Subject: Solar toy car kit for schools

We mould and press small parts for toy firms and now want a product of our own: a solar-powered toy car that pupils build themselves in a science lesson. We plan 200,000 kits a year. Dealers must be able to buy the complete kit for about 3 dollars.

The builders are ten and older. They have a small cross-head screwdriver and their hands, and cannot solder or use liquid glue. They should be able to see how the power reaches the wheels.

Our lesson sheets assume a solar supply of 1 V and 0.08 W in full sun, with nothing else on board. On that, the car must start by itself on a smooth, level floor and reach about 1 m/s.

Built, it has to fit a storage tray compartment of 100 x 80 x 45 mm, wires included, and weigh under 40 g. Pieces from the schools' construction set should fit on it: their holes are on a 5 mm pitch, and the set's screws are 2 mm thread-forming, 4 mm long.

Children will lean on it and knock it. Allow for 50 N straight down near the middle of the car and 15 N sideways on any wheel. It will stand on sunny windowsills, so take 60 °C. Nothing that a pupil can touch may be sharp; EN 71-1 applies.

Two limits on our side. Our moulds simply open and shut, without side cores. And we have people to bag kits, but none to assemble them.

Please send us a design that we can tool up for.

**Design reasoning**

**What 0.08 W has to move**

At the 40 g limit the car weighs 0.39 N. Bearing drag is about 0.3 x 1 mm / 15 mm = 2% of the weight on a 2 mm axle and a 30 mm wheel. I allow another 2% for rolling, so the car needs about 0.016 N at the floor. The other cases are 50 N down near the middle, 15 N sideways on a wheel, and 60 °C.

**Decisions**

1. **Panel: two cells in series, 1 V and 80 mA, bought.** The cells cover 2 x 26.5 x 8.8 = 466 mm² and receive 0.47 W in full sun, so 0.08 W asks 17% of them. The panel is 30 x 25 mm.

2. **One open spur stage.** I take a bought 8 x 6 x 18.5 mm motor wound for 1 V, with 0.09 mN m at stall.
   - Direct drive gives 0.09 / 15 = 0.006 N, and the car stands still.
   - One stage of 38:8 = 4.75, at 90% efficiency, gives 0.09 x 4.75 x 0.9 / 15 = 0.026 N. At 4,500 rpm the car runs at 4,500 / 4.75 x π x 0.030 / 60 = 1.5 m/s.
   - A second equal stage would cut that to 0.3 m/s.

   The gears stand outside the plate's edge, where pupils can see them.

3. **A flat perforated plate as chassis.** It is 60 x 40 x 2.5 mm in ABS, with 1.7 mm holes that serve as pilots for the set's 2 mm screws. Moulded axle lugs would save the brackets, but their cross holes need side cores. Two small windows save about 0.25 g of plastic. Two long ones under the panel would save 1.4 g more, but they would leave 13.2 mm of section near the middle, and 50 N there would bring it to 563 x 6 / (13.2 x 2.5²) = 41 MPa, about the yield of ABS.

4. **Pressed steel brackets, with the axles running in punched holes.** The holes are 2.1 mm for a 2 mm rod. Separate bushes would add four pieces, and the 3 dollar price argues against them. All four brackets are alike. Each takes two screws, 5 mm apart.

5. **A strap for the motor.** A moulded cradle would tie the plate to one motor. A strap lets the pupil slide the motor endways into mesh, and its close screw holes set the gears' centres. The shaft stands 7.5 mm along and 8.95 mm above the rear axle, so the centres are 11.68 mm apart; the gears run from 11.5 to 11.85. The strap is 0.15 mm shallower than the motor, and its screws close that gap. I estimate 35 N of clamping, and 18 N after the plate has crept. That leaves 2 x 0.2 x 18 = 7 N of friction against a tooth force of 0.09 / 2 = 0.045 N.

6. **One rod length, with the rear one set 2.1 mm toward the gears.** Centred, a 62.5 mm rod would bring the wheel's rim level with the pinion's end. The shift gives 2.1 mm of clearance and saves a second rod length.

7. **Crush ribs in the wheels, gear and pinion.** A plain round bore 0.07 mm tight on the axle strains ABS by 0.07 / 1.93 = 3.6%, past its yield. Three narrow ribs yield locally instead. I estimate 51 N to push a wheel on, so it holds about 51 N x 1 mm = 51 N mm. The stalled motor gives 0.09 x 4.75 = 0.43 N mm.

8. **Gear hub and sleeves as collars.** On the rear axle they leave 0.25 mm of end play at each side. The pinion is 5 mm long and the gear's face 1.5 mm, so this play cannot lose the mesh. The front sleeves are loose on the rod and bear on the wheels' bosses, so they need no grip. Gripping ones, set 2.1 mm short of the bosses, could slip at an estimated 13 N. The loose ones are 4.2 mm long in 4.95 mm of room, and the 0.75 mm left at each side takes up the pieces' tolerances. They add a sleeve size, but the pupil needs no rule to set them.

9. **Foam tape under the panel.** Clips would tie the plate to one panel. The 3 mm pad also beds the 1.3 mm leads and relieves their solder joints.

**Making 200,000 kits**

- Plate, wheels (ABS), gear, pinion (acetal) and sleeves (HDPE): two-plate moulds. The wheel parts in the middle of its tread, and its outer block rows stand lower so that both halves draw.
- Brackets (0.5 mm) and strap (0.4 mm): DC01 steel in progressive dies, then tumbled to take off sharp edges, and nickel plated. The strap's depth sets the grip, so it is held to ±0.05.
- Axles: C10C wire, cut and chamfered in a header, tumbled and plated.
- Pad: double-sided foam tape on a steel-rule die.
- Card: 0.5 mm board, slotted for the rod, on a steel-rule die. It comes in the bag as the gauge for the gear, and is no part of the car.
- Gripping bores: -0.05/+0.015, checked with pin gauges.
- Bought: ten 2 x 3 mm screws, and the motor and panel already joined by two soldered leads.

**What the pupil does**

1. Screw the four brackets under the plate.
2. Press a wheel home on each axle and slide a sleeve up to its boss, a long one on the front axle.
3. Pass both axles through their brackets from the far side.
4. Push on the gear, hub first, against the card laid on the bracket. Slip the last sleeve onto the front axle.
5. Press on the other two wheels.
6. Press the pinion onto the motor, slide the motor into mesh, then fit the strap and its two screws.
7. Stick on the pad and panel, and dress the leads clear of the wheels.

The strap's two screws free the motor for service.

**Verdicts**

- **Price:** not costed. Punched bearings, one bracket, one wheel, one rod and the tape serve it. Before release the kit must be costed on quotes for the motor and panel.
- **Volume and tooling:** met in the tooling. No mould needs a side core, and the kit is only bagged. Cavities and cycle times for 800,000 wheels a year are still to be worked out.
- **Tools and skills:** met in the tools. There is no soldering or liquid glue, and the screwdriver, the hands and the card from the bag are enough. The push-on force is to be tested: I estimate up to 51 x 0.12 / 0.07 = 87 N for the tightest wheel, which is hard for a ten-year-old, so the bore's -0.05 limit must be narrowed.
- **Visible drive:** met.
- **Supply, 1 V and 0.08 W:** met by the panel's rating.
- **Starting and 1 m/s:** to be tested. The sums give 0.026 N against 0.016 N, and 1.5 m/s. There is little to spare for slopes or carpet.
- **Size:** met, against 100 x 80 x 45 mm. The car is 80 x 71.6 x 30 mm, and about 84 long and 38 high over the leads as dressed.
- **Mass:** met by estimate, 27 g against the limit of 40 g. The pieces come to 26.5 g and the leads to about 0.5 g.
- **5 mm pitch:** met along and across the car. This sets the plate's width: at 37.5 mm the two outer rows would stand 3.75 mm from their neighbours.
- **50 N down:** not shown yet. With the hand at the exact middle, the bending moment 2.5 mm from there is 25 x 22.5 = 563 N mm. The section through eight holes is 40 - 8 x 1.7 = 26.4 mm wide, so it sees 563 x 6 / (26.4 x 2.5²) = 20 MPa, half the yield of ABS at room temperature. The holes' notches and 60 °C have yet to be reckoned in, and may call for a thicker plate. With the hand 10 mm nearer the rear axle it is 18 MPa. There the near rear wheel carries 16.3 N, 11.9 mm outside its bracket, and the rod sees 16.3 x 11.9 / 0.785 = 247 MPa. The wire must be ordered with a yield above the 287 MPa found below.
- **15 N sideways:** not shown yet. A front wheel that is pushed inward bears on its bracket through the loose sleeve, the near rear one through the gear's press fit. One that is pulled hangs on the press fits, which at their loosest hold an estimated 51 x 0.055 / 0.07 = 40 N on a full 2 mm rod, whose own limits are not set yet. The bracket's foot sees 15 x 3.2 x 6 / (5.3 x 0.5²) = 217 MPa, where DC01 is sure of only about 140, so it needs thicker or harder steel, and a knock at the wheel's rim bends the rod to 15 x 15 / 0.785 = 287 MPa.
- **60 °C:** to be tested, above all the grip of the wheels and gear and the creep under the strap.
- **EN 71-1:** to be tested. The axle ends are hidden in blind bores. The open gears must be tried for pinched fingers. The kit's screws are 3 mm long, so the bracket screws' blunt tips end level with the deck, at 3 - 0.5 - 2.5 = 0 mm, and the strap screws' tips stand 3 - 0.4 - 2.5 = 0.1 mm below the plate. The set's 4 mm length would leave 1 and 1.1 mm. Its tips do come through under any set piece thinner than 1.5 mm, which then needs a washer. The shorter screws' hold in the plate is to be tested.

The motor also has no end stop; friction alone holds it lengthwise. If a knock can beat those 7 N, the plate must get a stop.

design.py (build123d, millimetres) builds the pieces and their assembly, and ends with product, the parts list, where each made piece names the folder of its shop programs. Its other words: bodies: what moves as one, the first standing still; joins: how the copies of a body hold; joints: a tree, each at 0 in the pose drawn; couples: gears, screws, belts and cables; rolls: how it runs on the floor; cables: drawn only; order: each copy with the way it comes from, and how far; show: about six seconds of the product at work; along: threaded on before the wire is fixed; yearly: how many are made in a year; spec: the ratings, loads, sizes and flows of such a product; drives: what moves each axis; tolerances: datums, sizes and fits that matter, by piece.

FILE: design.py
"""Mini solar car kit: a perforated plate on four wheels, a solar panel, one motor and one spur stage."""
from math import acos, atan2, cos, degrees, hypot, pi, radians, sin, tan

from build123d import *


DRAFT = 1
ON_BASE = (Align.CENTER, Align.CENTER, Align.MIN)
UNDER_BASE = (Align.CENTER, Align.CENTER, Align.MAX)

# Chassis plate, on the 5 mm construction-kit grid
GRID = 5
PLATE_L, PLATE_W, PLATE_T = 60, 40, 2.5
PLATE_CORNER, PLATE_EDGE = 0.8, 0.3
HOLE_D, HOLE_LEAD = 1.7, 0.15  # 2 at the mouths, a pilot for the screws below them
EDGE_ROW = PLATE_W / 2 - GRID / 2
COLUMNS = [GRID * (i - 5.5) for i in range(12)]
ROWS = [GRID * (i - 3.5) for i in range(8)]
WINDOW_X, WINDOW_Y, WINDOW_L, WINDOW_W, WINDOW_CORNER = 20, 7.5, 9.5, 5.5, 0.3
WINDOWS = [(WINDOW_X, s * WINDOW_Y, WINDOW_L, WINDOW_W) for s in (-1, 1)]
HOLES = [(x, y) for x in COLUMNS for y in ROWS
         if not any(abs(x - wx) < l / 2 and abs(y - wy) < w / 2 for wx, wy, l, w in WINDOWS)]

# Screws: thread-forming, 2 x 3, cross recess PH0; their tips end about level with the plate's far side
SCREW_D, SCREW_L = 2, 3
TIP_L, TIP_D, TIP_CUP_D, TIP_CUP_DEPTH = 0.6, 1.4, 0.8, 0.2
SCREW_PITCH = 0.6
SCREW_HEAD_D, SCREW_HEAD_H, SCREW_CROWN = 3.5, 1.4, 0.8
RECESS_D, RECESS_W, RECESS_DEPTH, RECESS_CORE_D = 2.2, 0.5, 1.1, 1.4
SCREW_CLEAR = 2.1  # close, as the screws locate brackets and strap, and so the gear mesh

# Axles and what is pressed on them
AXLE_D, AXLE_L, AXLE_CHAMFER = 2, 62.5, 0.2
AXLE_X = 25
BORE_LEAD = 0.3
# Wheels, gear and pinion clear their plain shafts, and grip by three narrow crush ribs with a ramp at the mouth
BORE_PLAY, GRIP_RAMP = 0.06, 0.4
AXLE_GRIP_D, AXLE_GRIP_W = 1.93, 0.15  # 0.07 tight on the ribs' lands: a wheel or the gear goes on with about 50 N
SLEEVE_BORE = 1.94  # round, 0.06 tight in soft polyethylene: about 35 N
GRIP_LIMITS = (-0.05, 0.015)  # under and over, on every bore that grips a shaft and across its ribs
END_PLAY = 0.25  # at each side of the rear axle
SLEEVE_D, SLEEVE_L, SLEEVE_EDGE = 4.8, 2.6, 0.15
FRONT_SLEEVE_L, FRONT_SLEEVE_BORE = 4.2, 2.2  # loose on the rod, with 0.75 to spare between bracket and wheel boss

# Axle bracket
BRACKET_T, BRACKET_R, BRACKET_W = 0.5, 0.5, 9.5
BRACKET_OUT, BRACKET_IN = 3.1, 2.4  # from the screw holes to the upright's outside, and to the foot's edge
AXLE_DROP, SPARE_DROP = 3.45, 6.65  # the upright's two holes, below the plate
BRACKET_SHOULDER, BRACKET_TIP_R = 1.8, 2.2
BEARING_D = 2.1  # the 2 mm axle runs in it

# Wheel; its z runs outboard from the middle of the tread
WHEEL_R, TREAD_W = 15, 7.6
BLOCKS, GROOVE_W = 80, 0.3
CROWN_FLOOR, SHOULDER_R, SHOULDER_FLOOR = 14.8, 14.72, 14.55
RIM_IN, RIM_FILLET = 13.6, 0.8
FACE_Z, FACE_R, FACE_FOOT_R, WEB_T = 4.6, 11.5, 12, 1.2
DISH_IN, DISH_OUT = 10.4, 11.2  # the inside follows the raised face
SPOKES, SPOKE_W = 6, 2.35
SPOKE_WINDOW_IN, SPOKE_WINDOW_OUT, SPOKE_WINDOW_CORNER = 5, 9.8, 0.8
STUD_HOLE_D, STUD_CIRCLE_R = 1, 3.7
HUB_GROOVE_IN, HUB_GROOVE_OUT, HUB_GROOVE_DEPTH = 1.5, 2.25, 0.5
BOSS_D, BOSS_Z = 4.8, -4.6
WHEEL_BORE_DEPTH = 5.7  # all four wheels are pressed home: the axles' ends stop on the bores' floors
RIB_T, RIB_DRAFT, RIB_AT_BOSS, RIB_LOW, RIB_AT_RIM = 1, 0.5, -1.5, (9, 2.1), 0.6
SIPES, SIPE_W, SIPE_L, SIPE_DEPTH, SIPE_R, SIPE_SLANT = 60, 0.25, 2.4, 0.15, 13.4, 40
BEAD_LINE_R, SHOULDER_ROUND = 12.5, 0.6

# Spur stage: 20 degree involute
MODULE = 0.5
PRESSURE_ANGLE, ROOT_R, PINION_SHIFT = 20, 0.15, 0.3
BACKLASH = 0.2  # all off the gear's teeth, so that the pinion's keep their full height; they run at centres of 11.5 to 11.85
DEDENDUM = 1.5  # modules: deep roots, as the axle rides up in its holes under the car's weight
GEAR_TEETH, GEAR_FACE = 38, 1.5
GEAR_HUB_D, GEAR_HUB_L, GEAR_HUB_R = 5, 2.7, 0.4
GEAR_BOSS_L = 0.3  # on the face toward the wheel
PINION_TEETH, PINION_L = 8, 5
PINION_GRIP_D, PINION_GRIP_W = 0.96, 0.1  # 0.04 tight on the ribs' lands: it goes on with about 30 N
PINION_BORE_DEPTH = 3.7  # blind: the shaft's end stops on its floor
RATIO = GEAR_TEETH / PINION_TEETH

# Motor, size K30; its z runs along the shaft from the front face
CAN_D, CAN_FLATS, CAN_L, CAN_EDGE, CAN_CORNER = 8, 6, 18.5, 0.45, 0.9
NOSE_D, NOSE_L = 3.2, 0.6
FACE_HOLE_D, FACE_HOLE_X, LOCATOR_D, LOCATOR_AT = 1, 2.75, 0.8, (-2.2, -1.7)
KEY_W, KEY_L, STAKE_W, STAKE_L = 0.8, 1, 1.2, 0.5
STOP_X, STOP_ZS, STOP_L, STOP_W, DIMPLE_Z, DIMPLE_D, MARK_DEPTH = 1.6, (-3.3, -14.5), 2.8, 0.3, -0.9, 0.6, 0.15
CAP_T, CAP_BOSS_D, CAP_BOSS_L = 0.8, 3, 0.7
SHAFT_D, SHAFT_OUT, SHAFT_CHAMFER, BUSH_D, BUSH_L = 1, 6.5, 0.1, 2.4, 1.2
TAG_X, TAG_W, TAG_L, TAG_T = 2.75, 1, 2, 0.15
TAG_PLATE_T, TAG_PLATE_INSET, SOLDER_D = 0.3, 0.3, 1.5
CAN_WALL, CAP_SPIGOT, CAP_WALL, BUSH_PLAY = 0.35, 2, 0.4, 0.03
MAGNET_IN_D, MAGNET_H, MAGNET_L = 5.1, 4.2, 11.5  # the arcs' span suits the slots, so that the rotor hardly cogs
CORE_D, CORE_Z, CORE_L, CORE_HUB_D = 4.8, -3, 10.5, 1.8
POLE_W, SHOE_T, SLOT_W = 0.7, 0.35, 0.5
COIL_T, COIL_IN, COIL_OUT, SLOT_LINING = 0.95, 0.95, 1.85, 0.05  # wound of 0.071 enamelled wire
TAIL_D, TAIL_R, TAIL_ANGLE = 0.1, 1.78, 50
COMMUTATOR_D, COMMUTATOR_Z, COMMUTATOR_L, SEGMENT_T, SEGMENT_GAP = 1.8, -18.2, 2.8, 0.15, 0.15
RISER_D, RISER_L = 3.4, 0.6
BRUSH_T, BRUSH_W, BRUSH_Z, BRUSH_PRESS = 0.08, 0.8, -17.4, 0.04
BRUSH_REACH, BRUSH_KNEE, BRUSH_TIP, BRUSH_R = 1.9, 0.8, 0.6, 0.3
WASHER_D, WASHER_T, ROTOR_PLAY = 2, 0.2, 0.1

# Motor strap; its y runs across the motor
STRAP_T, STRAP_W, STRAP_L, STRAP_CORNER = 0.4, 9.5, 25, 2
STRAP_TOP, STRAP_R, STRAP_HIP_R, STRAP_SLANT = 4.9, 0.5, 3, 0.48  # the hips seat on the can and keep it square
STRAP_GAP = 0.15  # under the free flanges; strap and plate each spring by about half of it, and clamp the motor with 35 N
STRAP_HOLES = [(x, s * y) for s in (-1, 1) for x, y in ((-GRID / 2, 2 * GRID), (GRID / 2, 2 * GRID), (0, 1.5 * GRID))]

# Solar panel and its tape
PANEL_L, PANEL_W, BOARD_T, DOME_H, DOME_EDGE = 30, 25, 1, 1.5, 3
CELL_L, CELL_W, CELL_T, CELL_Y = 26.5, 8.8, 0.3, 5
FINGERS, FINGER_PITCH, FINGER_W, FINGER_T = 5, 1.6, 0.14, 0.06
RIBBON_W, RIBBON_T, RIBBON_TAIL = 1.1, 0.12, 0.7
PAD_X, PAD_Y, PAD_L, PAD_W, PAD_T = 13, 11.3, 2.5, 1.6, 0.4
TAPE_L, TAPE_W, TAPE_T, TAPE_CORNER = 30, 20, 3, 0.5
LEAD_D = 1.3

# Places
AXLE_Z = WHEEL_R
PLATE_Z = AXLE_Z + AXLE_DROP
DECK_Z = PLATE_Z + PLATE_T
COLLAR_Y = EDGE_ROW + BRACKET_OUT + END_PLAY
WHEEL_Y = AXLE_L / 2 - WHEEL_BORE_DEPTH - BOSS_Z
FRONT_SLEEVE_Y = WHEEL_Y + BOSS_Z - FRONT_SLEEVE_L  # drawn against the wheel's boss
# The rear axle stands toward the gears: its far sleeve lies against its wheel's boss, and the other wheel clears the pinion
REAR_AXLE_OUT = WHEEL_Y + BOSS_Z - COLLAR_Y - SLEEVE_L
WHEEL_TURN = {"front near": 0, "front far": 27, "rear near": 28, "rear far": 3}
MOTOR_X, MOTOR_Y, MOTOR_Z = 17.5, -18.55, DECK_Z + CAN_FLATS / 2
PINION_GAP = SHAFT_OUT - PINION_BORE_DEPTH
STRAP_Y = -10
STRAP_SCREWS = [(MOTOR_X - 2 * GRID, STRAP_Y + GRID / 2), (MOTOR_X + 2 * GRID, STRAP_Y - GRID / 2)]
PANEL_X, PANEL_Z = -10, DECK_Z + TAPE_T
MESH_ANGLE = degrees(atan2(MOTOR_Z - AXLE_Z, MOTOR_X - AXLE_X))


def polar(r, angle):
    return r * cos(radians(angle)), r * sin(radians(angle))


def lead_in(z, d, size, way):
    """A 45 degree chamfer at the mouth of a hole that runs from z toward way (+1 or -1)."""
    return Solid.make_cone(d / 2 + size, d / 2, size, Plane((0, 0, z), z_dir=(0, 0, way)))


def gripping_bore(z, depth, shaft_d, grip_d, land):
    """A bore from z upward that clears its shaft, with three ribs that stand in to grip_d; their flanks are at 45 degrees."""
    r = (shaft_d + BORE_PLAY) / 2
    with BuildPart() as bore:
        with BuildSketch(Plane.XY.offset(z)):
            Circle(r)
            with PolarLocations((grip_d - land) / 2, 3, start_angle=60):
                Polygon((0, 0), (r, -r), (r, r), align=None, mode=Mode.SUBTRACT)
            Circle(grip_d / 2)
        extrude(amount=depth)
        with BuildSketch(Plane.XZ):
            knee = BORE_LEAD + BORE_PLAY / 4
            Polygon((0, z), (r + BORE_LEAD, z), (r + BORE_LEAD - knee, z + knee),
                    (grip_d / 2 - BORE_PLAY / 4, z + knee + GRIP_RAMP), (0, z + knee + GRIP_RAMP), align=None)
        revolve(axis=Axis.Z)
    return bore.part


def make_plate():
    with BuildPart() as plate:
        with BuildSketch():
            RectangleRounded(PLATE_L, PLATE_W, PLATE_CORNER)
        extrude(amount=PLATE_T, taper=DRAFT)
        fillet(plate.faces().sort_by(Axis.Z)[-1].edges(), PLATE_EDGE)
        with BuildSketch():
            for x, y, length, width in WINDOWS:
                with Locations((x, y)):
                    RectangleRounded(length, width, WINDOW_CORNER)
        extrude(amount=PLATE_T, taper=DRAFT, mode=Mode.SUBTRACT)
        with Locations(*HOLES):
            Cylinder(HOLE_D / 2, PLATE_T, align=ON_BASE, mode=Mode.SUBTRACT)
            add([lead_in(0, HOLE_D, HOLE_LEAD, 1), lead_in(PLATE_T, HOLE_D, HOLE_LEAD, -1)], mode=Mode.SUBTRACT)
    return plate.part


def bracket_flank():
    """Where the upright's flank meets its round tip: (from the middle, below the plate)."""
    run, rise = BRACKET_W / 2, BRACKET_SHOULDER - SPARE_DROP
    x, drop = polar(BRACKET_TIP_R, degrees(atan2(rise, run) + acos(BRACKET_TIP_R / hypot(run, rise))))
    return x, SPARE_DROP + drop


def make_bracket():
    """The foot hangs under z = 0, its holes on the x axis; the upright stands toward +y."""
    flank_x, flank_drop = bracket_flank()
    with BuildPart() as bracket:
        with BuildSketch(Plane.YZ) as angle:
            inside, depth = BRACKET_OUT - BRACKET_T, SPARE_DROP + BRACKET_TIP_R + 1
            Polygon((-BRACKET_IN, 0), (-BRACKET_IN, -BRACKET_T), (inside, -BRACKET_T), (inside, -depth),
                    (BRACKET_OUT, -depth), (BRACKET_OUT, 0), align=None)
            fillet(angle.vertices().sort_by_distance((BRACKET_OUT, 0, 0))[0], BRACKET_R + BRACKET_T)
            fillet(angle.vertices().sort_by_distance((inside, -BRACKET_T, 0))[0], BRACKET_R)
        extrude(amount=BRACKET_W / 2, both=True)
        with BuildSketch(Plane.XZ):
            with BuildLine():
                Polyline((flank_x, -flank_drop), (BRACKET_W / 2, -BRACKET_SHOULDER), (BRACKET_W / 2, 0),
                         (-BRACKET_W / 2, 0), (-BRACKET_W / 2, -BRACKET_SHOULDER), (-flank_x, -flank_drop))
                ThreePointArc((-flank_x, -flank_drop), (0, -SPARE_DROP - BRACKET_TIP_R), (flank_x, -flank_drop))
            make_face()
            with Locations((0, -AXLE_DROP), (0, -SPARE_DROP)):
                Circle(BEARING_D / 2, mode=Mode.SUBTRACT)
        extrude(amount=BRACKET_W, both=True, mode=Mode.INTERSECT)
        with GridLocations(GRID, 0, 2, 1):
            Cylinder(SCREW_CLEAR / 2, BRACKET_T, align=UNDER_BASE, mode=Mode.SUBTRACT)
    return bracket.part


def strap_runs():
    """The strap's inside, from the motor outward: half its width, the straight wall, the flat of a flange."""
    slant, rest = sin(radians(45)), 1 - sin(radians(45))
    half = STRAP_TOP / 2 + (STRAP_R + STRAP_SLANT) * slant + STRAP_HIP_R * rest
    hip = STRAP_R * rest + (STRAP_SLANT + STRAP_HIP_R) * slant
    return half, CAN_FLATS - hip - STRAP_GAP - STRAP_T - STRAP_R, STRAP_L / 2 - half - STRAP_T - STRAP_R


def make_strap():
    """z = 0 is the underside of the crown, which bears on the motor's flat."""
    _, wall, flange = strap_runs()
    mid = STRAP_T / 2
    with BuildPart() as strap:
        with BuildSketch(Plane.YZ):
            with BuildLine():
                run = Line((0, mid), (STRAP_TOP / 2, mid))
                for radius, angle, length in ((STRAP_R, -45, STRAP_SLANT), (STRAP_HIP_R, -45, wall), (STRAP_R, 90, flange)):
                    bend = JernArc(run @ 1, run % 1, radius + mid, angle)
                    run = Line(bend @ 1, bend @ 1 + (bend % 1) * length)
            trace(line_width=STRAP_T)
            mirror(about=Plane.YZ)
        extrude(amount=STRAP_W / 2, both=True)
        with BuildSketch():
            RectangleRounded(STRAP_W, STRAP_L, STRAP_CORNER)
            with Locations(*STRAP_HOLES):
                Circle(SCREW_CLEAR / 2, mode=Mode.SUBTRACT)
        extrude(amount=CAN_FLATS, both=True, mode=Mode.INTERSECT)
    return strap.part


def make_axle():
    with BuildPart() as axle:
        Cylinder(AXLE_D / 2, AXLE_L)
        chamfer(axle.edges().filter_by(GeomType.CIRCLE), AXLE_CHAMFER)
    return axle.part


def make_sleeve(length=SLEEVE_L, bore=SLEEVE_BORE):
    with BuildPart() as sleeve:
        with BuildSketch():
            Circle(SLEEVE_D / 2)
        extrude(amount=length, taper=DRAFT)
        fillet(sleeve.edges().sort_by(Axis.Z)[-1], SLEEVE_EDGE)
        Cylinder(bore / 2, length, align=ON_BASE, mode=Mode.SUBTRACT)
        add([lead_in(0, bore, BORE_LEAD, 1), lead_in(length, bore, BORE_LEAD, -1)], mode=Mode.SUBTRACT)
    return sleeve.part


def tread_row(z, way, top, floor, stagger):
    """One row of tread blocks, a quarter of the tread wide, drafted from z toward way (+1 or -1)."""
    width = TREAD_W / 4
    lean = width * tan(radians(DRAFT))
    with BuildPart() as groove:
        with BuildSketch():
            Rectangle(1, GROOVE_W, align=(Align.MIN, Align.CENTER))
        extrude(amount=way * width, taper=-DRAFT)
    with BuildPart() as row:
        with Locations(Plane((0, 0, z), x_dir=(1, 0, 0), z_dir=(0, 0, way))):
            Cone(top, top - lean, width, align=ON_BASE)
        with Locations((0, 0, z)), PolarLocations(floor, BLOCKS, start_angle=stagger * 360 / BLOCKS):
            add(groove.part, mode=Mode.SUBTRACT)
    return row.part


def spoke_windows():
    with BuildSketch() as windows:
        Circle(SPOKE_WINDOW_OUT)
        RegularPolygon(SPOKE_WINDOW_IN, SPOKES, major_radius=False, rotation=180 / SPOKES, mode=Mode.SUBTRACT)
        with PolarLocations(0, SPOKES, start_angle=180 / SPOKES):
            Rectangle(WHEEL_R, SPOKE_W, align=(Align.MIN, Align.CENTER), mode=Mode.SUBTRACT)
        fillet(windows.vertices(), SPOKE_WINDOW_CORNER)
    return windows.sketch


def wheel_hollow():
    """The room inside the cup, between its ribs."""
    lean, side, web = tan(radians(DRAFT)), TREAD_W / 2, FACE_Z - WEB_T
    roof = side - WEB_T
    rim = RIM_IN - lean * (roof + side)
    with BuildPart() as ribs:
        with BuildSketch(Plane.XY.offset(web)):
            with PolarLocations(BOSS_D / 4, SPOKES, start_angle=180 / SPOKES):
                Rectangle(RIM_IN, RIB_T, align=(Align.MIN, Align.CENTER))
        extrude(amount=RIB_AT_BOSS - web - 1, taper=RIB_DRAFT)
        with BuildSketch(Plane.XZ):
            with BuildLine():
                ThreePointArc((BOSS_D / 2, RIB_AT_BOSS), RIB_LOW, (RIM_IN, RIB_AT_RIM))
                Polyline((RIM_IN, RIB_AT_RIM), (WHEEL_R, RIB_AT_RIM), (WHEEL_R, BOSS_Z), (0, BOSS_Z),
                         (0, RIB_AT_BOSS), (BOSS_D / 2, RIB_AT_BOSS))
            make_face()
        revolve(axis=Axis.Z, mode=Mode.SUBTRACT)
    with BuildPart() as hollow:
        with BuildSketch(Plane.XZ) as room:
            Polygon((BOSS_D / 2, BOSS_Z), (WHEEL_R + 1, BOSS_Z), (WHEEL_R + 1, -side), (RIM_IN, -side), (rim, roof),
                    (DISH_OUT, roof), (DISH_IN, web), (BOSS_D / 2 + lean * (web - BOSS_Z), web), align=None)
            fillet(room.vertices().sort_by_distance((rim, roof, 0))[0], RIM_FILLET)
            fillet(room.vertices().sort_by_distance((BOSS_D / 2, web, 0))[0], WEB_T / 3)
        revolve(axis=Axis.Z)
        add(ribs.part, mode=Mode.SUBTRACT)
    return hollow.part


def wheel_cutouts():
    """What is taken out of the wheel's blank."""
    with BuildPart() as windows:
        with BuildSketch(Plane.XY.offset(FACE_Z)):
            add(spoke_windows())
        extrude(amount=-WEB_T, taper=DRAFT)
        with Locations((0, 0, FACE_Z)), PolarLocations(STUD_CIRCLE_R, SPOKES):
            Cylinder(STUD_HOLE_D / 2, WEB_T, align=UNDER_BASE)
        with BuildSketch(Plane.XY.offset(FACE_Z)):
            Circle(HUB_GROOVE_OUT)
            Circle(HUB_GROOVE_IN, mode=Mode.SUBTRACT)
        extrude(amount=-HUB_GROOVE_DEPTH)
    with BuildPart() as sipes:
        with BuildSketch(Plane.XY.offset(TREAD_W / 2)):
            with PolarLocations(SIPE_R, SIPES):
                Rectangle(SIPE_L, SIPE_W, rotation=-SIPE_SLANT)
            Circle(BEAD_LINE_R + SIPE_W / 2)
            Circle(BEAD_LINE_R - SIPE_W / 2, mode=Mode.SUBTRACT)
        extrude(amount=-SIPE_DEPTH)
    with BuildPart() as shoulder:
        with BuildSketch(Plane.XZ):
            with Locations((SHOULDER_R - SHOULDER_ROUND, TREAD_W / 2 - SHOULDER_ROUND)):
                Rectangle(1, 1, align=(Align.MIN, Align.MIN))
                Circle(SHOULDER_ROUND, mode=Mode.SUBTRACT)
        revolve(axis=Axis.Z)
    # Blind bore for the 2 mm kit axle
    bore = gripping_bore(BOSS_Z, WHEEL_BORE_DEPTH, AXLE_D, AXLE_GRIP_D, AXLE_GRIP_W)
    return [wheel_hollow(), windows.part, sipes.part, shoulder.part, bore]


def make_wheel():
    side, row = TREAD_W / 2, TREAD_W / 4
    # Four staggered rows of blocks; the shoulder rows stand lower, so that both mould halves draw
    tread = [tread_row(-row, -1, SHOULDER_R, SHOULDER_FLOOR, 0.75), tread_row(0, -1, WHEEL_R, CROWN_FLOOR, 0.25),
             tread_row(0, 1, WHEEL_R, CROWN_FLOOR, 0.75), tread_row(row, 1, SHOULDER_R, SHOULDER_FLOOR, 0.25)]
    cutouts = wheel_cutouts()
    with BuildPart() as wheel:
        with Locations((0, 0, side)):
            Cone(FACE_FOOT_R, FACE_R, FACE_Z - side, align=ON_BASE)
        with Locations((0, 0, BOSS_Z)):
            Cylinder(BOSS_D, -side - BOSS_Z, align=ON_BASE)
        add(tread)
        add(cutouts, mode=Mode.SUBTRACT)
    return wheel.part


def gear_outline(teeth, shift=0, thinned=0):
    """An involute spur gear with a tooth on +x; below the base circle the flanks are radial."""
    alpha = radians(PRESSURE_ANGLE)
    pitch = MODULE * teeth / 2
    base, tip, root = pitch * cos(alpha), pitch + MODULE * (1 + shift), pitch - MODULE * (DEDENDUM - shift)
    thick = MODULE * (pi / 2 + 2 * shift * tan(alpha)) - thinned

    def half(r):
        roll = acos(min(base / r, 1))
        return degrees(thick / (2 * pitch) + tan(alpha) - alpha - tan(roll) + roll)

    foot, step = root + ROOT_R, 360 / teeth
    start, toe = max(base, foot), half(foot) + degrees(ROOT_R / root)
    radii = [start + (tip - start) * (i / 4) ** 2 for i in range(5)]
    with BuildSketch() as outline:
        with BuildLine():
            for at in (step * k for k in range(teeth)):
                for s in (-1, 1):
                    TangentArc(polar(root, at + s * toe), polar(foot, at + s * half(foot)), tangent=polar(1, at + s * (toe - 90)))
                    if foot < base:
                        Line(polar(foot, at + s * half(foot)), polar(base, at + s * half(base)))
                    Spline([polar(r, at + s * half(r)) for r in radii])
                ThreePointArc(polar(tip, at - half(tip)), polar(tip, at), polar(tip, at + half(tip)))
                ThreePointArc(polar(root, at + toe), polar(root, at + step / 2), polar(root, at + step - toe))
        make_face()
    return outline.sketch


def make_gear():
    """The hub points to -z and is the axle's thrust collar on that side."""
    with BuildPart() as gear:
        with BuildSketch():
            add(gear_outline(GEAR_TEETH, thinned=BACKLASH))
        extrude(amount=GEAR_FACE)
        with BuildSketch():
            Circle(GEAR_HUB_D / 2)
        extrude(amount=-GEAR_HUB_L, taper=DRAFT)
        fillet(gear.edges().filter_by(lambda e: e.is_closed).sort_by(Axis.Z)[-1], GEAR_HUB_R)
        with BuildSketch(Plane.XY.offset(GEAR_FACE)):
            Circle(GEAR_HUB_D / 2)
        extrude(amount=GEAR_BOSS_L, taper=DRAFT)
        top = GEAR_FACE + GEAR_BOSS_L
        add(gripping_bore(-GEAR_HUB_L, GEAR_HUB_L + top, AXLE_D, AXLE_GRIP_D, AXLE_GRIP_W), mode=Mode.SUBTRACT)
        add(lead_in(top, AXLE_D - BORE_LEAD, 1.5 * BORE_LEAD, -1), mode=Mode.SUBTRACT)
    return gear.part


def make_pinion():
    with BuildPart() as pinion:
        with BuildSketch():
            add(gear_outline(PINION_TEETH, shift=PINION_SHIFT))
        extrude(amount=PINION_L)
        add(gripping_bore(0, PINION_BORE_DEPTH, SHAFT_D, PINION_GRIP_D, PINION_GRIP_W), mode=Mode.SUBTRACT)
    return pinion.part


def make_tape():
    with BuildPart() as tape:
        with BuildSketch():
            RectangleRounded(TAPE_L, TAPE_W, TAPE_CORNER)
        extrude(amount=TAPE_T)
    return tape.part


def make_screw():
    with BuildPart() as screw:
        Cylinder(SCREW_HEAD_D / 2, SCREW_HEAD_H, align=ON_BASE)
        fillet(screw.edges().sort_by(Axis.Z)[-1], SCREW_CROWN)
        Cylinder(SCREW_D / 2, SCREW_L, align=UNDER_BASE)
        chamfer(screw.edges().sort_by(Axis.Z)[0], (SCREW_D - TIP_D) / 2, TIP_L, reference=screw.faces().sort_by(Axis.Z)[0])
        with Locations((0, 0, -SCREW_L)):
            Cone(TIP_CUP_D / 2, TIP_CUP_D / 4, TIP_CUP_DEPTH, align=ON_BASE, mode=Mode.SUBTRACT)
        with Locations((0, 0, SCREW_HEAD_H)):
            Cone(RECESS_W / 3, RECESS_CORE_D / 2, RECESS_DEPTH, align=UNDER_BASE, mode=Mode.SUBTRACT)
        for plane in (Plane.XZ, Plane.YZ):
            with BuildSketch(plane):
                Polygon((-RECESS_W / 2, SCREW_HEAD_H - RECESS_DEPTH), (RECESS_W / 2, SCREW_HEAD_H - RECESS_DEPTH),
                        (RECESS_D / 2, SCREW_HEAD_H), (-RECESS_D / 2, SCREW_HEAD_H), align=None)
            extrude(amount=RECESS_W / 2, both=True, mode=Mode.SUBTRACT)
    return screw.part


# The motor, a bought unit, part by part

def can_section(inset=0):
    with BuildSketch() as section:
        Circle(CAN_D / 2 - inset)
        Rectangle(CAN_D + 1, CAN_FLATS - 2 * inset, mode=Mode.INTERSECT)
        fillet(section.vertices(), CAN_CORNER - inset)
    return section.sketch


def cap_keys():
    """The cap's lugs in the notches of the can's rim: a key on each flat, and a staked one on each round side."""
    with BuildPart() as keys:
        with Locations((0, 0, -CAN_L)), GridLocations(0, CAN_FLATS - CAN_WALL, 1, 2):
            Box(KEY_W, CAN_WALL, KEY_L, align=ON_BASE)
        with BuildSketch(Plane.XY.offset(-CAN_L)):
            Circle(CAN_D / 2)
            Circle(CAN_D / 2 - CAN_WALL, mode=Mode.SUBTRACT)
            Rectangle(CAN_D + 1, STAKE_W, mode=Mode.INTERSECT)
        extrude(amount=STAKE_L)
    return keys.part


def make_motor_can():
    with BuildPart() as can:
        with BuildSketch():
            add(can_section())
        extrude(amount=-CAN_L)
        fillet(can.faces().sort_by(Axis.Z)[-1].edges(), CAN_EDGE)
        Cylinder(NOSE_D / 2, NOSE_L, align=ON_BASE)
        fillet(can.edges().sort_by(Axis.Z)[-1], NOSE_L / 3)
        with BuildSketch(Plane.XY.offset(-CAN_WALL)):
            add(can_section(CAN_WALL))
        extrude(amount=-CAN_L, mode=Mode.SUBTRACT)
        with BuildSketch():
            Circle(BUSH_D / 2)
            with GridLocations(2 * FACE_HOLE_X, 0, 2, 1):
                Circle(FACE_HOLE_D / 2)
            with Locations(LOCATOR_AT):
                Circle(LOCATOR_D / 2)
        extrude(amount=NOSE_L, both=True, mode=Mode.SUBTRACT)
        add(cap_keys(), mode=Mode.SUBTRACT)
        # Magnet stops and dimples on both flats, drawn as shallow marks without their inward bulge
        with BuildSketch(Plane.XZ.offset(CAN_FLATS / 2), Plane.XZ.offset(-CAN_FLATS / 2)):
            with Locations(*((x, z) for x in (-STOP_X, STOP_X) for z in STOP_ZS)):
                SlotOverall(STOP_L, STOP_W, rotation=90)
            with Locations((-STOP_X, DIMPLE_Z), (STOP_X, DIMPLE_Z)):
                Circle(DIMPLE_D / 2)
        extrude(amount=MARK_DEPTH, both=True, mode=Mode.SUBTRACT)
    return can.part


def make_motor_cap():
    with BuildPart() as cap:
        with BuildSketch(Plane.XY.offset(-CAN_L)):
            add(can_section())
        extrude(amount=-CAP_T)
        with BuildSketch(Plane.XY.offset(-CAN_L)):
            add(can_section(CAN_WALL))
            add(can_section(CAN_WALL + CAP_WALL), mode=Mode.SUBTRACT)
        extrude(amount=CAP_SPIGOT)
        add(cap_keys())
        with Locations((0, 0, -CAN_L - CAP_T)):
            Cylinder(CAP_BOSS_D / 2, CAP_BOSS_L, align=UNDER_BASE)
        fillet(cap.edges().sort_by(Axis.Z)[0], CAP_BOSS_L / 3)
        with Locations((0, 0, -CAN_L)):
            Cylinder(BUSH_D / 2, BUSH_L, align=UNDER_BASE, mode=Mode.SUBTRACT)
            with GridLocations(2 * TAG_X, 0, 2, 1):
                Box(TAG_T, TAG_W, CAP_T, align=UNDER_BASE, mode=Mode.SUBTRACT)
    return cap.part


def make_motor_tag_plate():
    """The laminate plate that steadies the two tags, round the cap's boss."""
    with BuildPart() as plate:
        with BuildSketch():
            add(can_section(TAG_PLATE_INSET))
            Circle(CAP_BOSS_D / 2, mode=Mode.SUBTRACT)
            with GridLocations(2 * TAG_X, 0, 2, 1):
                Rectangle(TAG_T, TAG_W, mode=Mode.SUBTRACT)
        extrude(amount=-TAG_PLATE_T)
    return plate.part


def make_motor_solder():
    """The bead that joins a lead to its tag."""
    with BuildPart() as bead:
        Sphere(SOLDER_D / 2)
        Box(TAG_T, TAG_W, SOLDER_D + 1, mode=Mode.SUBTRACT)
    return bead.part


def make_motor_bush():
    with BuildPart() as bush:
        Cylinder(BUSH_D / 2, BUSH_L, align=UNDER_BASE)
        Hole((SHAFT_D + BUSH_PLAY) / 2)
    return bush.part


def make_motor_magnet():
    with BuildPart() as magnet:
        with BuildSketch():
            Circle(CAN_D / 2 - CAN_WALL)
            Circle(MAGNET_IN_D / 2, mode=Mode.SUBTRACT)
            Rectangle(CAN_D, MAGNET_H, align=(Align.MIN, Align.CENTER), mode=Mode.INTERSECT)
        extrude(amount=MAGNET_L / 2, both=True)
    return magnet.part


def make_motor_brush():
    """A solder tag through the cap, and the leaf that presses on the commutator. It touches on the magnets' axis, x;
    the commutator's gaps are in line with the poles, so each coil is reversed while its pole faces a magnet."""
    leaf = (COMMUTATOR_D + BRUSH_T) / 2 - BRUSH_PRESS
    with BuildPart() as brush:
        with Locations((TAG_X, 0, BRUSH_Z + BRUSH_W / 2)):
            Box(TAG_T, TAG_W, BRUSH_Z + BRUSH_W / 2 + CAN_L + CAP_T + TAG_L, align=UNDER_BASE)
        with BuildSketch(Plane.XY.offset(BRUSH_Z)):
            with BuildLine():
                FilletPolyline((TAG_X, 0), (TAG_X, BRUSH_REACH - BRUSH_KNEE), (TAG_X - BRUSH_KNEE, BRUSH_REACH),
                               (leaf, BRUSH_REACH), (leaf, -BRUSH_TIP), radius=BRUSH_R)
            trace(line_width=BRUSH_T)
        extrude(amount=BRUSH_W / 2, both=True)
    return brush.part


def make_motor_shaft():
    with BuildPart() as shaft:
        with Locations((0, 0, SHAFT_OUT)):
            Cylinder(SHAFT_D / 2, SHAFT_OUT + CAN_L + BUSH_L - ROTOR_PLAY, align=UNDER_BASE)
        chamfer(shaft.edges().filter_by(GeomType.CIRCLE), SHAFT_CHAMFER)
    return shaft.part


def make_motor_core():
    with BuildPart() as core:
        with BuildSketch():
            Circle(CORE_D / 2)
            Circle(CORE_D / 2 - SHOE_T, mode=Mode.SUBTRACT)
            with PolarLocations(0, 3, start_angle=60):
                Rectangle(CORE_D, SLOT_W, align=(Align.MIN, Align.CENTER), mode=Mode.SUBTRACT)
            with PolarLocations(0, 3):
                Rectangle((CORE_D - SHOE_T) / 2, POLE_W, align=(Align.MIN, Align.CENTER))
            Circle(CORE_HUB_D / 2)
            Circle(SHAFT_D / 2, mode=Mode.SUBTRACT)
        extrude(amount=CORE_L / 2, both=True)
    return core.part


def make_motor_coil():
    """It fills the slots up to the pole's shoe. Its two ends go to the commutator's tabs on either side of its pole."""
    end, tab = -CORE_L / 2 - COIL_T, COMMUTATOR_Z + COMMUTATOR_L - CORE_Z + CORE_L / 2
    with BuildPart() as coil:
        with BuildSketch(Plane.YZ.offset(COIL_IN)):
            RectangleRounded(POLE_W + 2 * COIL_T, CORE_L + 2 * COIL_T, COIL_T)
            Rectangle(POLE_W, CORE_L, mode=Mode.SUBTRACT)
        extrude(amount=COIL_OUT - COIL_IN)
        Cylinder(CORE_D / 2 - SHOE_T - SLOT_LINING, CAN_L, mode=Mode.INTERSECT)
        for s in (-1, 1):
            over_tab = polar(TAIL_R, s * TAIL_ANGLE)
            with BuildLine() as tail:
                FilletPolyline((COIL_OUT - 2 * TAIL_D, s * POLE_W / 2, end + COIL_T / 2), (*over_tab, end), (*over_tab, tab), radius=2 * TAIL_D)
            with BuildSketch(Plane(tail.line @ 0, z_dir=tail.line % 0)):
                Circle(TAIL_D / 2)
            sweep(path=tail.line)
    return coil.part


def make_commutator_hub():
    with BuildPart() as hub:
        Cylinder(COMMUTATOR_D / 2 - SEGMENT_T, CORE_Z - CORE_L - COMMUTATOR_Z, align=ON_BASE)
        with Locations((0, 0, COMMUTATOR_L)):
            Cylinder(RISER_D / 2, RISER_L, align=ON_BASE)
        Hole(SHAFT_D / 2)
    return hub.part


def make_commutator():
    """Three copper segments, each with the tab that its two coil ends are soldered to."""
    inside = COMMUTATOR_D / 2 - SEGMENT_T
    with BuildPart() as segments:
        with BuildSketch():
            Circle(COMMUTATOR_D / 2)
            Circle(inside, mode=Mode.SUBTRACT)
            with PolarLocations(0, 3):
                Rectangle(COMMUTATOR_D, SEGMENT_GAP, align=(Align.MIN, Align.CENTER), mode=Mode.SUBTRACT)
        extrude(amount=COMMUTATOR_L)
        with Locations((0, 0, COMMUTATOR_L)), PolarLocations(inside, 3, start_angle=60):
            Box(COIL_OUT - inside, POLE_W, SEGMENT_T, align=(Align.MIN, Align.CENTER, Align.MAX))
    return segments.part


def make_motor_washer():
    with BuildPart() as washer:
        Cylinder(WASHER_D / 2, WASHER_T, align=UNDER_BASE)
        Hole(SHAFT_D / 2)
    return washer.part


# The solar panel, a bought unit, layer by layer; z = 0 is the back of its board.
# The board's tracks, which put the cells in series and lead to the pads, are not drawn

def make_panel_board():
    with BuildPart() as board:
        Box(PANEL_L, PANEL_W, BOARD_T, align=ON_BASE)
    return board.part


def make_panel_cell():
    with BuildPart() as cell:
        Box(CELL_L, CELL_W, CELL_T, align=ON_BASE)
    return cell.part


def make_panel_grid():
    """A cell's front contact: five fingers, and the ribbon whose tail goes down to the board's track."""
    with BuildPart() as grid:
        with Locations((0, 0, CELL_T)), GridLocations(0, FINGER_PITCH, 1, FINGERS):
            Box(CELL_L, FINGER_W, FINGER_T, align=ON_BASE)
        with Locations((-CELL_L / 2, CELL_W / 2, CELL_T)):
            Box(RIBBON_W, CELL_W, RIBBON_T, align=(Align.MIN, Align.MAX, Align.MIN))
        with Locations((-CELL_L / 2, -CELL_W / 2, 0)):
            Box(RIBBON_W, RIBBON_TAIL, CELL_T + RIBBON_T, align=(Align.MIN, Align.MAX, Align.MIN))
    return grid.part


def make_panel_dome():
    """Poured epoxy: level in the middle, falling to the board's four edges."""
    with BuildPart() as dome:
        for plane, span, mode in ((Plane.XZ, PANEL_L, Mode.ADD), (Plane.YZ, PANEL_W, Mode.INTERSECT)):
            with BuildSketch(plane):
                with BuildLine():
                    Line((-span / 2, 0), (span / 2, 0))
                    Line((DOME_EDGE - span / 2, DOME_H), (span / 2 - DOME_EDGE, DOME_H))
                    for s in (-1, 1):
                        TangentArc((s * (span / 2 - DOME_EDGE), DOME_H), (s * span / 2, 0), tangent=(s, 0))
                make_face()
            extrude(amount=PANEL_L, both=True, mode=mode)
        cell, grid = make_panel_cell(), make_panel_grid()
        with GridLocations(0, 2 * CELL_Y, 1, 2):
            add(cell, mode=Mode.SUBTRACT)
            add(grid, mode=Mode.SUBTRACT)
    return dome.part


def make_panel_pad():
    with BuildPart() as pad:
        with BuildSketch():
            SlotOverall(PAD_L, PAD_W)
        extrude(amount=-PAD_T)
    return pad.part


def lead(*points):
    """A lead through these points, each with the way that it runs there."""
    ways = [Vector(points[min(i + 1, len(points) - 1)]) - Vector(points[max(i - 1, 0)]) for i in range(len(points))]
    return {"d": LEAD_D, "finish": "#2f3c9e plastic",
            "through": [["chassis", list(p), list(w.normalized())] for p, w in zip(points, ways)]}

if __name__ == "__main__":
    bracket, screw, axle, sleeve, wheel = make_bracket(), make_screw(), make_axle(), make_sleeve(), make_wheel()
    front_sleeve = make_sleeve(FRONT_SLEEVE_L, FRONT_SLEEVE_BORE)
    bush, magnet, brush, washer = make_motor_bush(), make_motor_magnet(), make_motor_brush(), make_motor_washer()
    coil, solder, cell, grid, pad = make_motor_coil(), make_motor_solder(), make_panel_cell(), make_panel_grid(), make_panel_pad()

    NEAR, FAR = Rot(90, 0, 0), Rot(-90, 0, 0)  # a piece's z toward -y, toward +y
    corners = [(x, s) for x in (-AXLE_X, AXLE_X) for s in (-1, 1)]
    motor = Pos(MOTOR_X, MOTOR_Y, MOTOR_Z) * NEAR
    armature = motor * Pos(0, 0, CORE_Z - CORE_L / 2)
    panel = Pos(PANEL_X, 0, PANEL_Z)
    front, rear = Pos(-AXLE_X, 0, AXLE_Z), Pos(AXLE_X, 0, AXLE_Z)

    assembly = Compound(children=[
        Pos(0, 0, PLATE_Z) * make_plate(),  # Chassis plate-1
        *[Pos(x, s * EDGE_ROW, PLATE_Z) * Rot(0, 0, 90 - 90 * s) * bracket for x, s in corners],  # Axle bracket
        *[Pos(x + k * GRID / 2, s * EDGE_ROW, PLATE_Z - BRACKET_T) * Rot(180, 0, 0) * screw for x, s in corners for k in (-1, 1)],  # Screw
        *[Pos(x, y, DECK_Z + STRAP_GAP + STRAP_T) * screw for x, y in STRAP_SCREWS],  # Screw
        front * NEAR * axle,  # Axle-1
        rear * Pos(0, -REAR_AXLE_OUT, 0) * NEAR * axle,  # Axle-2
        front * Pos(0, -FRONT_SLEEVE_Y, 0) * NEAR * front_sleeve,  # Front sleeve-1
        front * Pos(0, FRONT_SLEEVE_Y, 0) * FAR * front_sleeve,  # Front sleeve-2
        rear * Pos(0, COLLAR_Y, 0) * FAR * sleeve,  # Sleeve-1
        front * Pos(0, -WHEEL_Y, 0) * NEAR * Rot(0, 0, WHEEL_TURN["front near"]) * wheel,  # Wheel-1
        front * Pos(0, WHEEL_Y, 0) * FAR * Rot(0, 0, WHEEL_TURN["front far"]) * wheel,  # Wheel-2
        rear * Pos(0, -WHEEL_Y - REAR_AXLE_OUT, 0) * NEAR * Rot(0, 0, WHEEL_TURN["rear near"]) * wheel,  # Wheel-3
        rear * Pos(0, WHEEL_Y - REAR_AXLE_OUT, 0) * FAR * Rot(0, 0, WHEEL_TURN["rear far"]) * wheel,  # Wheel-4
        rear * Pos(0, -COLLAR_Y - GEAR_HUB_L, 0) * NEAR * Rot(0, 0, MESH_ANGLE + 180 / GEAR_TEETH) * make_gear(),  # Axle gear-1
        motor * Pos(0, 0, PINION_GAP) * Rot(0, 0, MESH_ANGLE + 180) * make_pinion(),  # Pinion-1
        Pos(MOTOR_X, STRAP_Y, DECK_Z + CAN_FLATS) * Rot(0, 0, 90) * make_strap(),  # Motor strap-1
        motor * make_motor_can(),  # Motor can-1
        motor * make_motor_cap(),  # Motor cap-1
        *[motor * Pos(0, 0, z) * bush for z in (NOSE_L, -CAN_L)],  # Motor bush
        *[armature * Rot(0, 0, a) * magnet for a in (0, 180)],  # Motor magnet
        *[motor * Rot(0, 0, a) * brush for a in (0, 180)],  # Motor brush
        motor * Pos(0, 0, -CAN_L - CAP_T) * make_motor_tag_plate(),  # Motor tag plate-1
        *[motor * Pos(x, 0, SOLDER_D / 2 - CAN_L - CAP_T - TAG_L) * solder for x in (TAG_X, -TAG_X)],  # Motor solder
        motor * make_motor_shaft(),  # Motor shaft-1
        armature * make_motor_core(),  # Motor core-1
        *[armature * Rot(0, 0, a) * coil for a in (0, 120, 240)],  # Motor coil
        motor * Pos(0, 0, COMMUTATOR_Z) * make_commutator_hub(),  # Commutator hub-1
        motor * Pos(0, 0, COMMUTATOR_Z) * make_commutator(),  # Commutator-1
        *[motor * Pos(0, 0, z) * washer for z in (NOSE_L - BUSH_L - ROTOR_PLAY, COMMUTATOR_Z)],  # Motor washer
        Pos(PANEL_X, 0, DECK_Z) * make_tape(),  # Tape pad-1
        panel * make_panel_board(),  # Panel board-1
        *[panel * Pos(0, s * CELL_Y, BOARD_T) * cell for s in (-1, 1)],  # Solar cell
        *[panel * Pos(0, s * CELL_Y, BOARD_T) * grid for s in (-1, 1)],  # Cell contact
        panel * Pos(0, 0, BOARD_T) * make_panel_dome(),  # Panel epoxy-1
        *[panel * Pos(PAD_X, s * PAD_Y, 0) * pad for s in (-1, 1)],  # Panel pad
    ])


def copies(name, *numbers):
    return [f"{name}-{n}" for n in numbers]


def grip_tolerance(z, *diameters):
    return {"features": [{"at": [0, 0, z], "d": d, "size": list(GRIP_LIMITS)} for d in diameters]}


MOTOR = "brushed DC motor K30, 8 x 6 x 18.5, solar winding 1 V 0.06 W, 110 turns a pole, ferrite Y30"
PANEL = "epoxy solar panel 30 x 25, 1 V 80 mA"
STATOR = ["Motor can-1", "Motor cap-1", *copies("Motor bush", 1, 2), *copies("Motor magnet", 1, 2), *copies("Motor brush", 1, 2),
          "Motor tag plate-1", *copies("Motor solder", 1, 2)]
ROTOR = ["Motor shaft-1", "Motor core-1", *copies("Motor coil", 1, 2, 3), "Commutator hub-1",
         "Commutator-1", *copies("Motor washer", 1, 2)]
PANEL_PARTS = ["Panel board-1", *copies("Solar cell", 1, 2), *copies("Cell contact", 1, 2), "Panel epoxy-1", *copies("Panel pad", 1, 2)]
MOTOR_RPM, MOTOR_RATED, MOTOR_STALL, MESH_EFFICIENCY = 4500, 0.06e-3, 0.09e-3, 0.9  # N m, running on 60 mA and stalled on 80
LEAD_Z = PANEL_Z - LEAD_D / 2
# From its pad each lead loops between board and tape, whose adhesive relieves the joint; the foam is drawn without the dent
BED_R = 4.6
BED_X, BED_Y = PANEL_X + PAD_X, PAD_Y - PAD_W / 2 - BED_R
BEDDED = [[(BED_X + x, s * (BED_Y + y), LEAD_Z) for x, y in (polar(BED_R, a) for a in range(90, 241, 30))] for s in (1, -1)]
TAG_Y, TAG_Z = MOTOR_Y + CAN_L + CAP_T + TAG_L, MOTOR_Z + (TAG_W + LEAD_D) / 2

product = {
    "name": "Mini solar car kit",
    "yearly": 200000,
    "pieces": {
        "Chassis plate": {"folder": "chassis_plate", "material": "ABS", "finish": "#ffdf1a plastic"},
        "Axle bracket": {"folder": "axle_bracket", "material": "steel DC01", "finish": "nickel"},
        "Motor strap": {"folder": "motor_strap", "material": "steel DC01", "finish": "nickel"},
        "Axle": {"folder": "axle", "material": "cold-heading steel C10C", "finish": "nickel"},
        "Wheel": {"folder": "wheel", "material": "ABS", "finish": "#1c1e22 plastic"},
        "Axle gear": {"folder": "axle_gear", "material": "acetal (POM)", "finish": "white plastic"},
        "Pinion": {"folder": "pinion", "material": "acetal (POM)", "finish": "white plastic"},
        "Sleeve": {"folder": "sleeve", "material": "HDPE", "finish": "#f47216 plastic"},
        "Front sleeve": {"folder": "front_sleeve", "material": "HDPE", "finish": "#f47216 plastic"},
        "Tape pad": {"folder": "tape_pad", "material": "foam", "finish": "white foam"},  # with adhesive on both faces
        "Screw": {"bought": "thread-forming pan head screw 2 x 3, cross recess, blunt tip", "material": "steel", "finish": "nickel", "grams": 0.15,
                  "threads": [{"male": True, "d": SCREW_D, "pitch": -SCREW_PITCH, "from": [0, 0, 0], "to": [0, 0, -SCREW_L]}]},
        "Motor can": {"bought": MOTOR, "material": "steel", "finish": "zinc steel", "grams": 1.25},
        "Motor cap": {"bought": MOTOR, "material": "PA6", "finish": "black plastic", "grams": 0.07},
        "Motor bush": {"bought": MOTOR, "material": "sintered bronze", "finish": "bronze", "grams": 0.03},
        "Motor magnet": {"bought": MOTOR, "material": "ferrite Y30", "finish": "dark grey plastic", "grams": 0.29},
        "Motor brush": {"bought": MOTOR, "material": "phosphor bronze", "finish": "brass", "grams": 0.01},
        "Motor tag plate": {"bought": MOTOR, "material": "phenolic laminate", "finish": "#a8480f plastic", "grams": 0.01},
        "Motor solder": {"bought": MOTOR, "material": "solder", "finish": "tin", "grams": 0.01},
        "Motor shaft": {"bought": MOTOR, "material": "stainless steel 420", "finish": "stainless steel", "grams": 0.16},
        "Motor core": {"bought": MOTOR, "material": "electrical steel M400-50A", "finish": "steel", "grams": 0.68},
        "Motor coil": {"bought": MOTOR, "material": "copper", "finish": "copper", "grams": 0.1},
        "Commutator hub": {"bought": MOTOR, "material": "PBT-GF30", "finish": "white plastic", "grams": 0.01},
        "Commutator": {"bought": MOTOR, "material": "copper", "finish": "copper", "grams": 0.02},
        "Motor washer": {"bought": MOTOR, "material": "PA6", "finish": "white plastic", "grams": 0.001},
        "Panel board": {"bought": PANEL, "material": "FR4", "finish": "#10151c plastic", "grams": 1.4},  # its back is green
        "Solar cell": {"bought": PANEL, "material": "silicon", "finish": "#1b2550 plastic", "grams": 0.16},
        "Cell contact": {"bought": PANEL, "material": "copper", "finish": "tin", "grams": 0.02},
        "Panel epoxy": {"bought": PANEL, "material": "epoxy", "finish": "#141c3a clear", "grams": 0.96},
        "Panel pad": {"bought": PANEL, "material": "solder", "finish": "tin", "grams": 0.01},
    },
    "bodies": {
        "chassis": ["Chassis plate-1"],
        "rear axle": ["Axle-2", "Axle gear-1", "Sleeve-1", *copies("Wheel", 3, 4)],
        "front axle": ["Axle-1", *copies("Front sleeve", 1, 2), *copies("Wheel", 1, 2)],
        "rotor": [*ROTOR, "Pinion-1"],
    },
    "joins": [
        *([part, "Axle-1", "press"] for part in copies("Wheel", 1, 2)),  # the front sleeves are loose between bracket and boss
        *([part, "Axle-2", "press"] for part in ("Axle gear-1", "Sleeve-1", *copies("Wheel", 3, 4))),
        ["Pinion-1", "Motor shaft-1", "press"],
        ["Motor strap-1", "Motor can-1", "clamp"],  # between strap and plate, by friction alone
        ["Panel epoxy-1", "Panel board-1", "glue"],  # poured and cured on it by the panel's maker
        *([cell, "Panel board-1", "solder"] for cell in copies("Solar cell", 1, 2)),
        ["Tape pad-1", "Chassis plate-1", "glue"],  # this and the next are the tape's own adhesive
        ["Tape pad-1", "Panel board-1", "glue"],
    ],
    "joints": [
        {"name": "rear axle", "type": "hinge", "on": "chassis", "moves": "rear axle", "at": [AXLE_X, 0, AXLE_Z], "axis": [0, 1, 0]},
        {"name": "front axle", "type": "hinge", "on": "chassis", "moves": "front axle", "at": [-AXLE_X, 0, AXLE_Z], "axis": [0, 1, 0]},
        {"name": "motor", "type": "hinge", "on": "chassis", "moves": "rotor", "at": [MOTOR_X, MOTOR_Y, MOTOR_Z], "axis": [0, 1, 0]},
    ],
    "couples": [{"follows": "motor", "drive": "rear axle", "ratio": -RATIO, "between": ["Pinion-1", "Axle gear-1"]}],
    "drives": [{"joint": "rear axle", "by": ["Motor can-1", "Motor shaft-1"], "rated": MOTOR_RATED * RATIO * MESH_EFFICIENCY,
                "peak": MOTOR_STALL * RATIO * MESH_EFFICIENCY, "speed": 6 * MOTOR_RPM / RATIO, "brake": False}],
    "rolls": {"along": [-1, 0, 0], "driven_by": "rear axle",
              "wheels": [["front axle", "Wheel-1"], ["front axle", "Wheel-2"], ["rear axle", "Wheel-3"], ["rear axle", "Wheel-4"]]},
    # The one supply rail: the panel's two cells in series, 1 V, 80 mA in full sun. It feeds the motor directly:
    # plus pad, first lead, front brush tag, commutator and coils, rear brush tag, second lead, minus pad.
    # The leads are 26 AWG, soldered at both ends. There is no driver, switch, brake or sensor: shade stops the car.
    "cables": [
        lead(*BEDDED[0], (5, 1.4, LEAD_Z), (10, 2.7, 23.8), (14, 6.8, 25.5), (19, 12.8, 28.3), (26, 18.5, 31.5), (33.5, 21, 33),
             (39, 19, 31), (40, 14.5, 27.5), (35.5, 10, 25), (27, 7, 24.5), (20, 5, 24.8), (MOTOR_X - TAG_X, TAG_Y - 0.3, TAG_Z)),
        lead(*BEDDED[1], (5, -0.7, LEAD_Z), (10, 0.8, 23.5), (14, 4.6, 26.2), (19.5, 10.5, 29.5), (26.5, 16, 34), (35, 17.5, 37),
             (41.5, 15.5, 35.5), (43.5, 12, 30.5), (40, 8, 25.5), (32.5, 5, 24.3), (26, 3.7, 24.8), (MOTOR_X + TAG_X, TAG_Y - 0.7, TAG_Z)),
    ],
    "order": [
        {"put": ["Chassis plate-1"]},
        {"put": copies("Axle bracket", 1, 2, 3, 4), "from": [0, 0, -1], "travel": 15},
        {"put": copies("Screw", *range(1, 9)), "from": [0, 0, -1], "travel": 15},
        # On each axle the far wheel goes home on the bare rod, and its sleeve slides up against its boss
        {"group": "driven axle", "steps": [{"put": ["Axle-2"]}, {"put": ["Wheel-4"], "from": [0, 1, 0], "travel": 15},
                                           {"put": ["Sleeve-1"], "from": [0, -1, 0], "travel": 60}]},
        {"put": ["@driven axle"], "from": [0, 1, 0], "travel": 60},
        {"group": "free axle", "steps": [{"put": ["Axle-1"]}, {"put": ["Wheel-2"], "from": [0, 1, 0], "travel": 15},
                                         {"put": ["Front sleeve-2"], "from": [0, -1, 0], "travel": 60}]},
        {"put": ["@free axle"], "from": [0, 1, 0], "travel": 55},
        # The gear stops on the kit's 0.5 card laid against the bracket, which leaves the end play; the front sleeve just slips on
        {"put": ["Axle gear-1", "Front sleeve-1"], "from": [0, -1, 0], "travel": 15},
        {"put": copies("Wheel", 1, 3), "from": [0, -1, 0], "travel": 15},
        # Motor and panel come already joined by their leads, which are long enough to fit one after the other
        {"group": "motor", "steps": [{"put": STATOR + ROTOR}, {"put": ["Pinion-1"], "from": [0, -1, 0], "travel": 10}]},
        {"put": ["@motor"], "path": [[0, 5, 0], [0, 0, 20]]},
        {"put": ["Motor strap-1"], "from": [0, 0, 1], "travel": 15},
        {"put": copies("Screw", 9, 10), "from": [0, 0, 1], "travel": 15},
        {"group": "panel", "steps": [{"put": PANEL_PARTS}, {"put": ["Tape pad-1"], "from": [0, 0, -1], "travel": 10}]},
        {"put": ["@panel"], "from": [0, 0, 1], "travel": 20},
    ],
    "show": [{"move": {"rear axle": -90}, "seconds": 1.5}, {"move": {"rear axle": -540}, "seconds": 4.5, "steady": True}],
    # The press fits alone carry the drive and keep the wheels on. One core pin forms a bore and its ribs; pin gauges go between the ribs' lands
    "tolerances": {
        "Wheel": grip_tolerance(BOSS_Z + WHEEL_BORE_DEPTH / 2, AXLE_GRIP_D, AXLE_D + BORE_PLAY),
        "Axle gear": grip_tolerance(0, AXLE_GRIP_D, AXLE_D + BORE_PLAY),
        "Pinion": grip_tolerance(PINION_BORE_DEPTH / 2, PINION_GRIP_D, SHAFT_D + BORE_PLAY),
        "Sleeve": grip_tolerance(SLEEVE_L / 2, SLEEVE_BORE),
    },
    "spec": {
        "size": [80, 71.6, 30],
        "grams": 27,
        "volts": 1,
        "watts": 0.08,
        # The motor at stall (a hand that turns a wheel only spins the rotor), a child leaning on the car, a knock on a wheel
        "loads": [{"joint": "rear axle", "newton_metres": MOTOR_STALL * RATIO},
                  {"on": "Chassis plate-1", "newtons": 50, "way": [0, 0, -1], "at": [2 * GRID, 0, DECK_Z]},
                  {"on": "Wheel-3", "newtons": 15, "way": [0, 1, 0]}],
    },
}
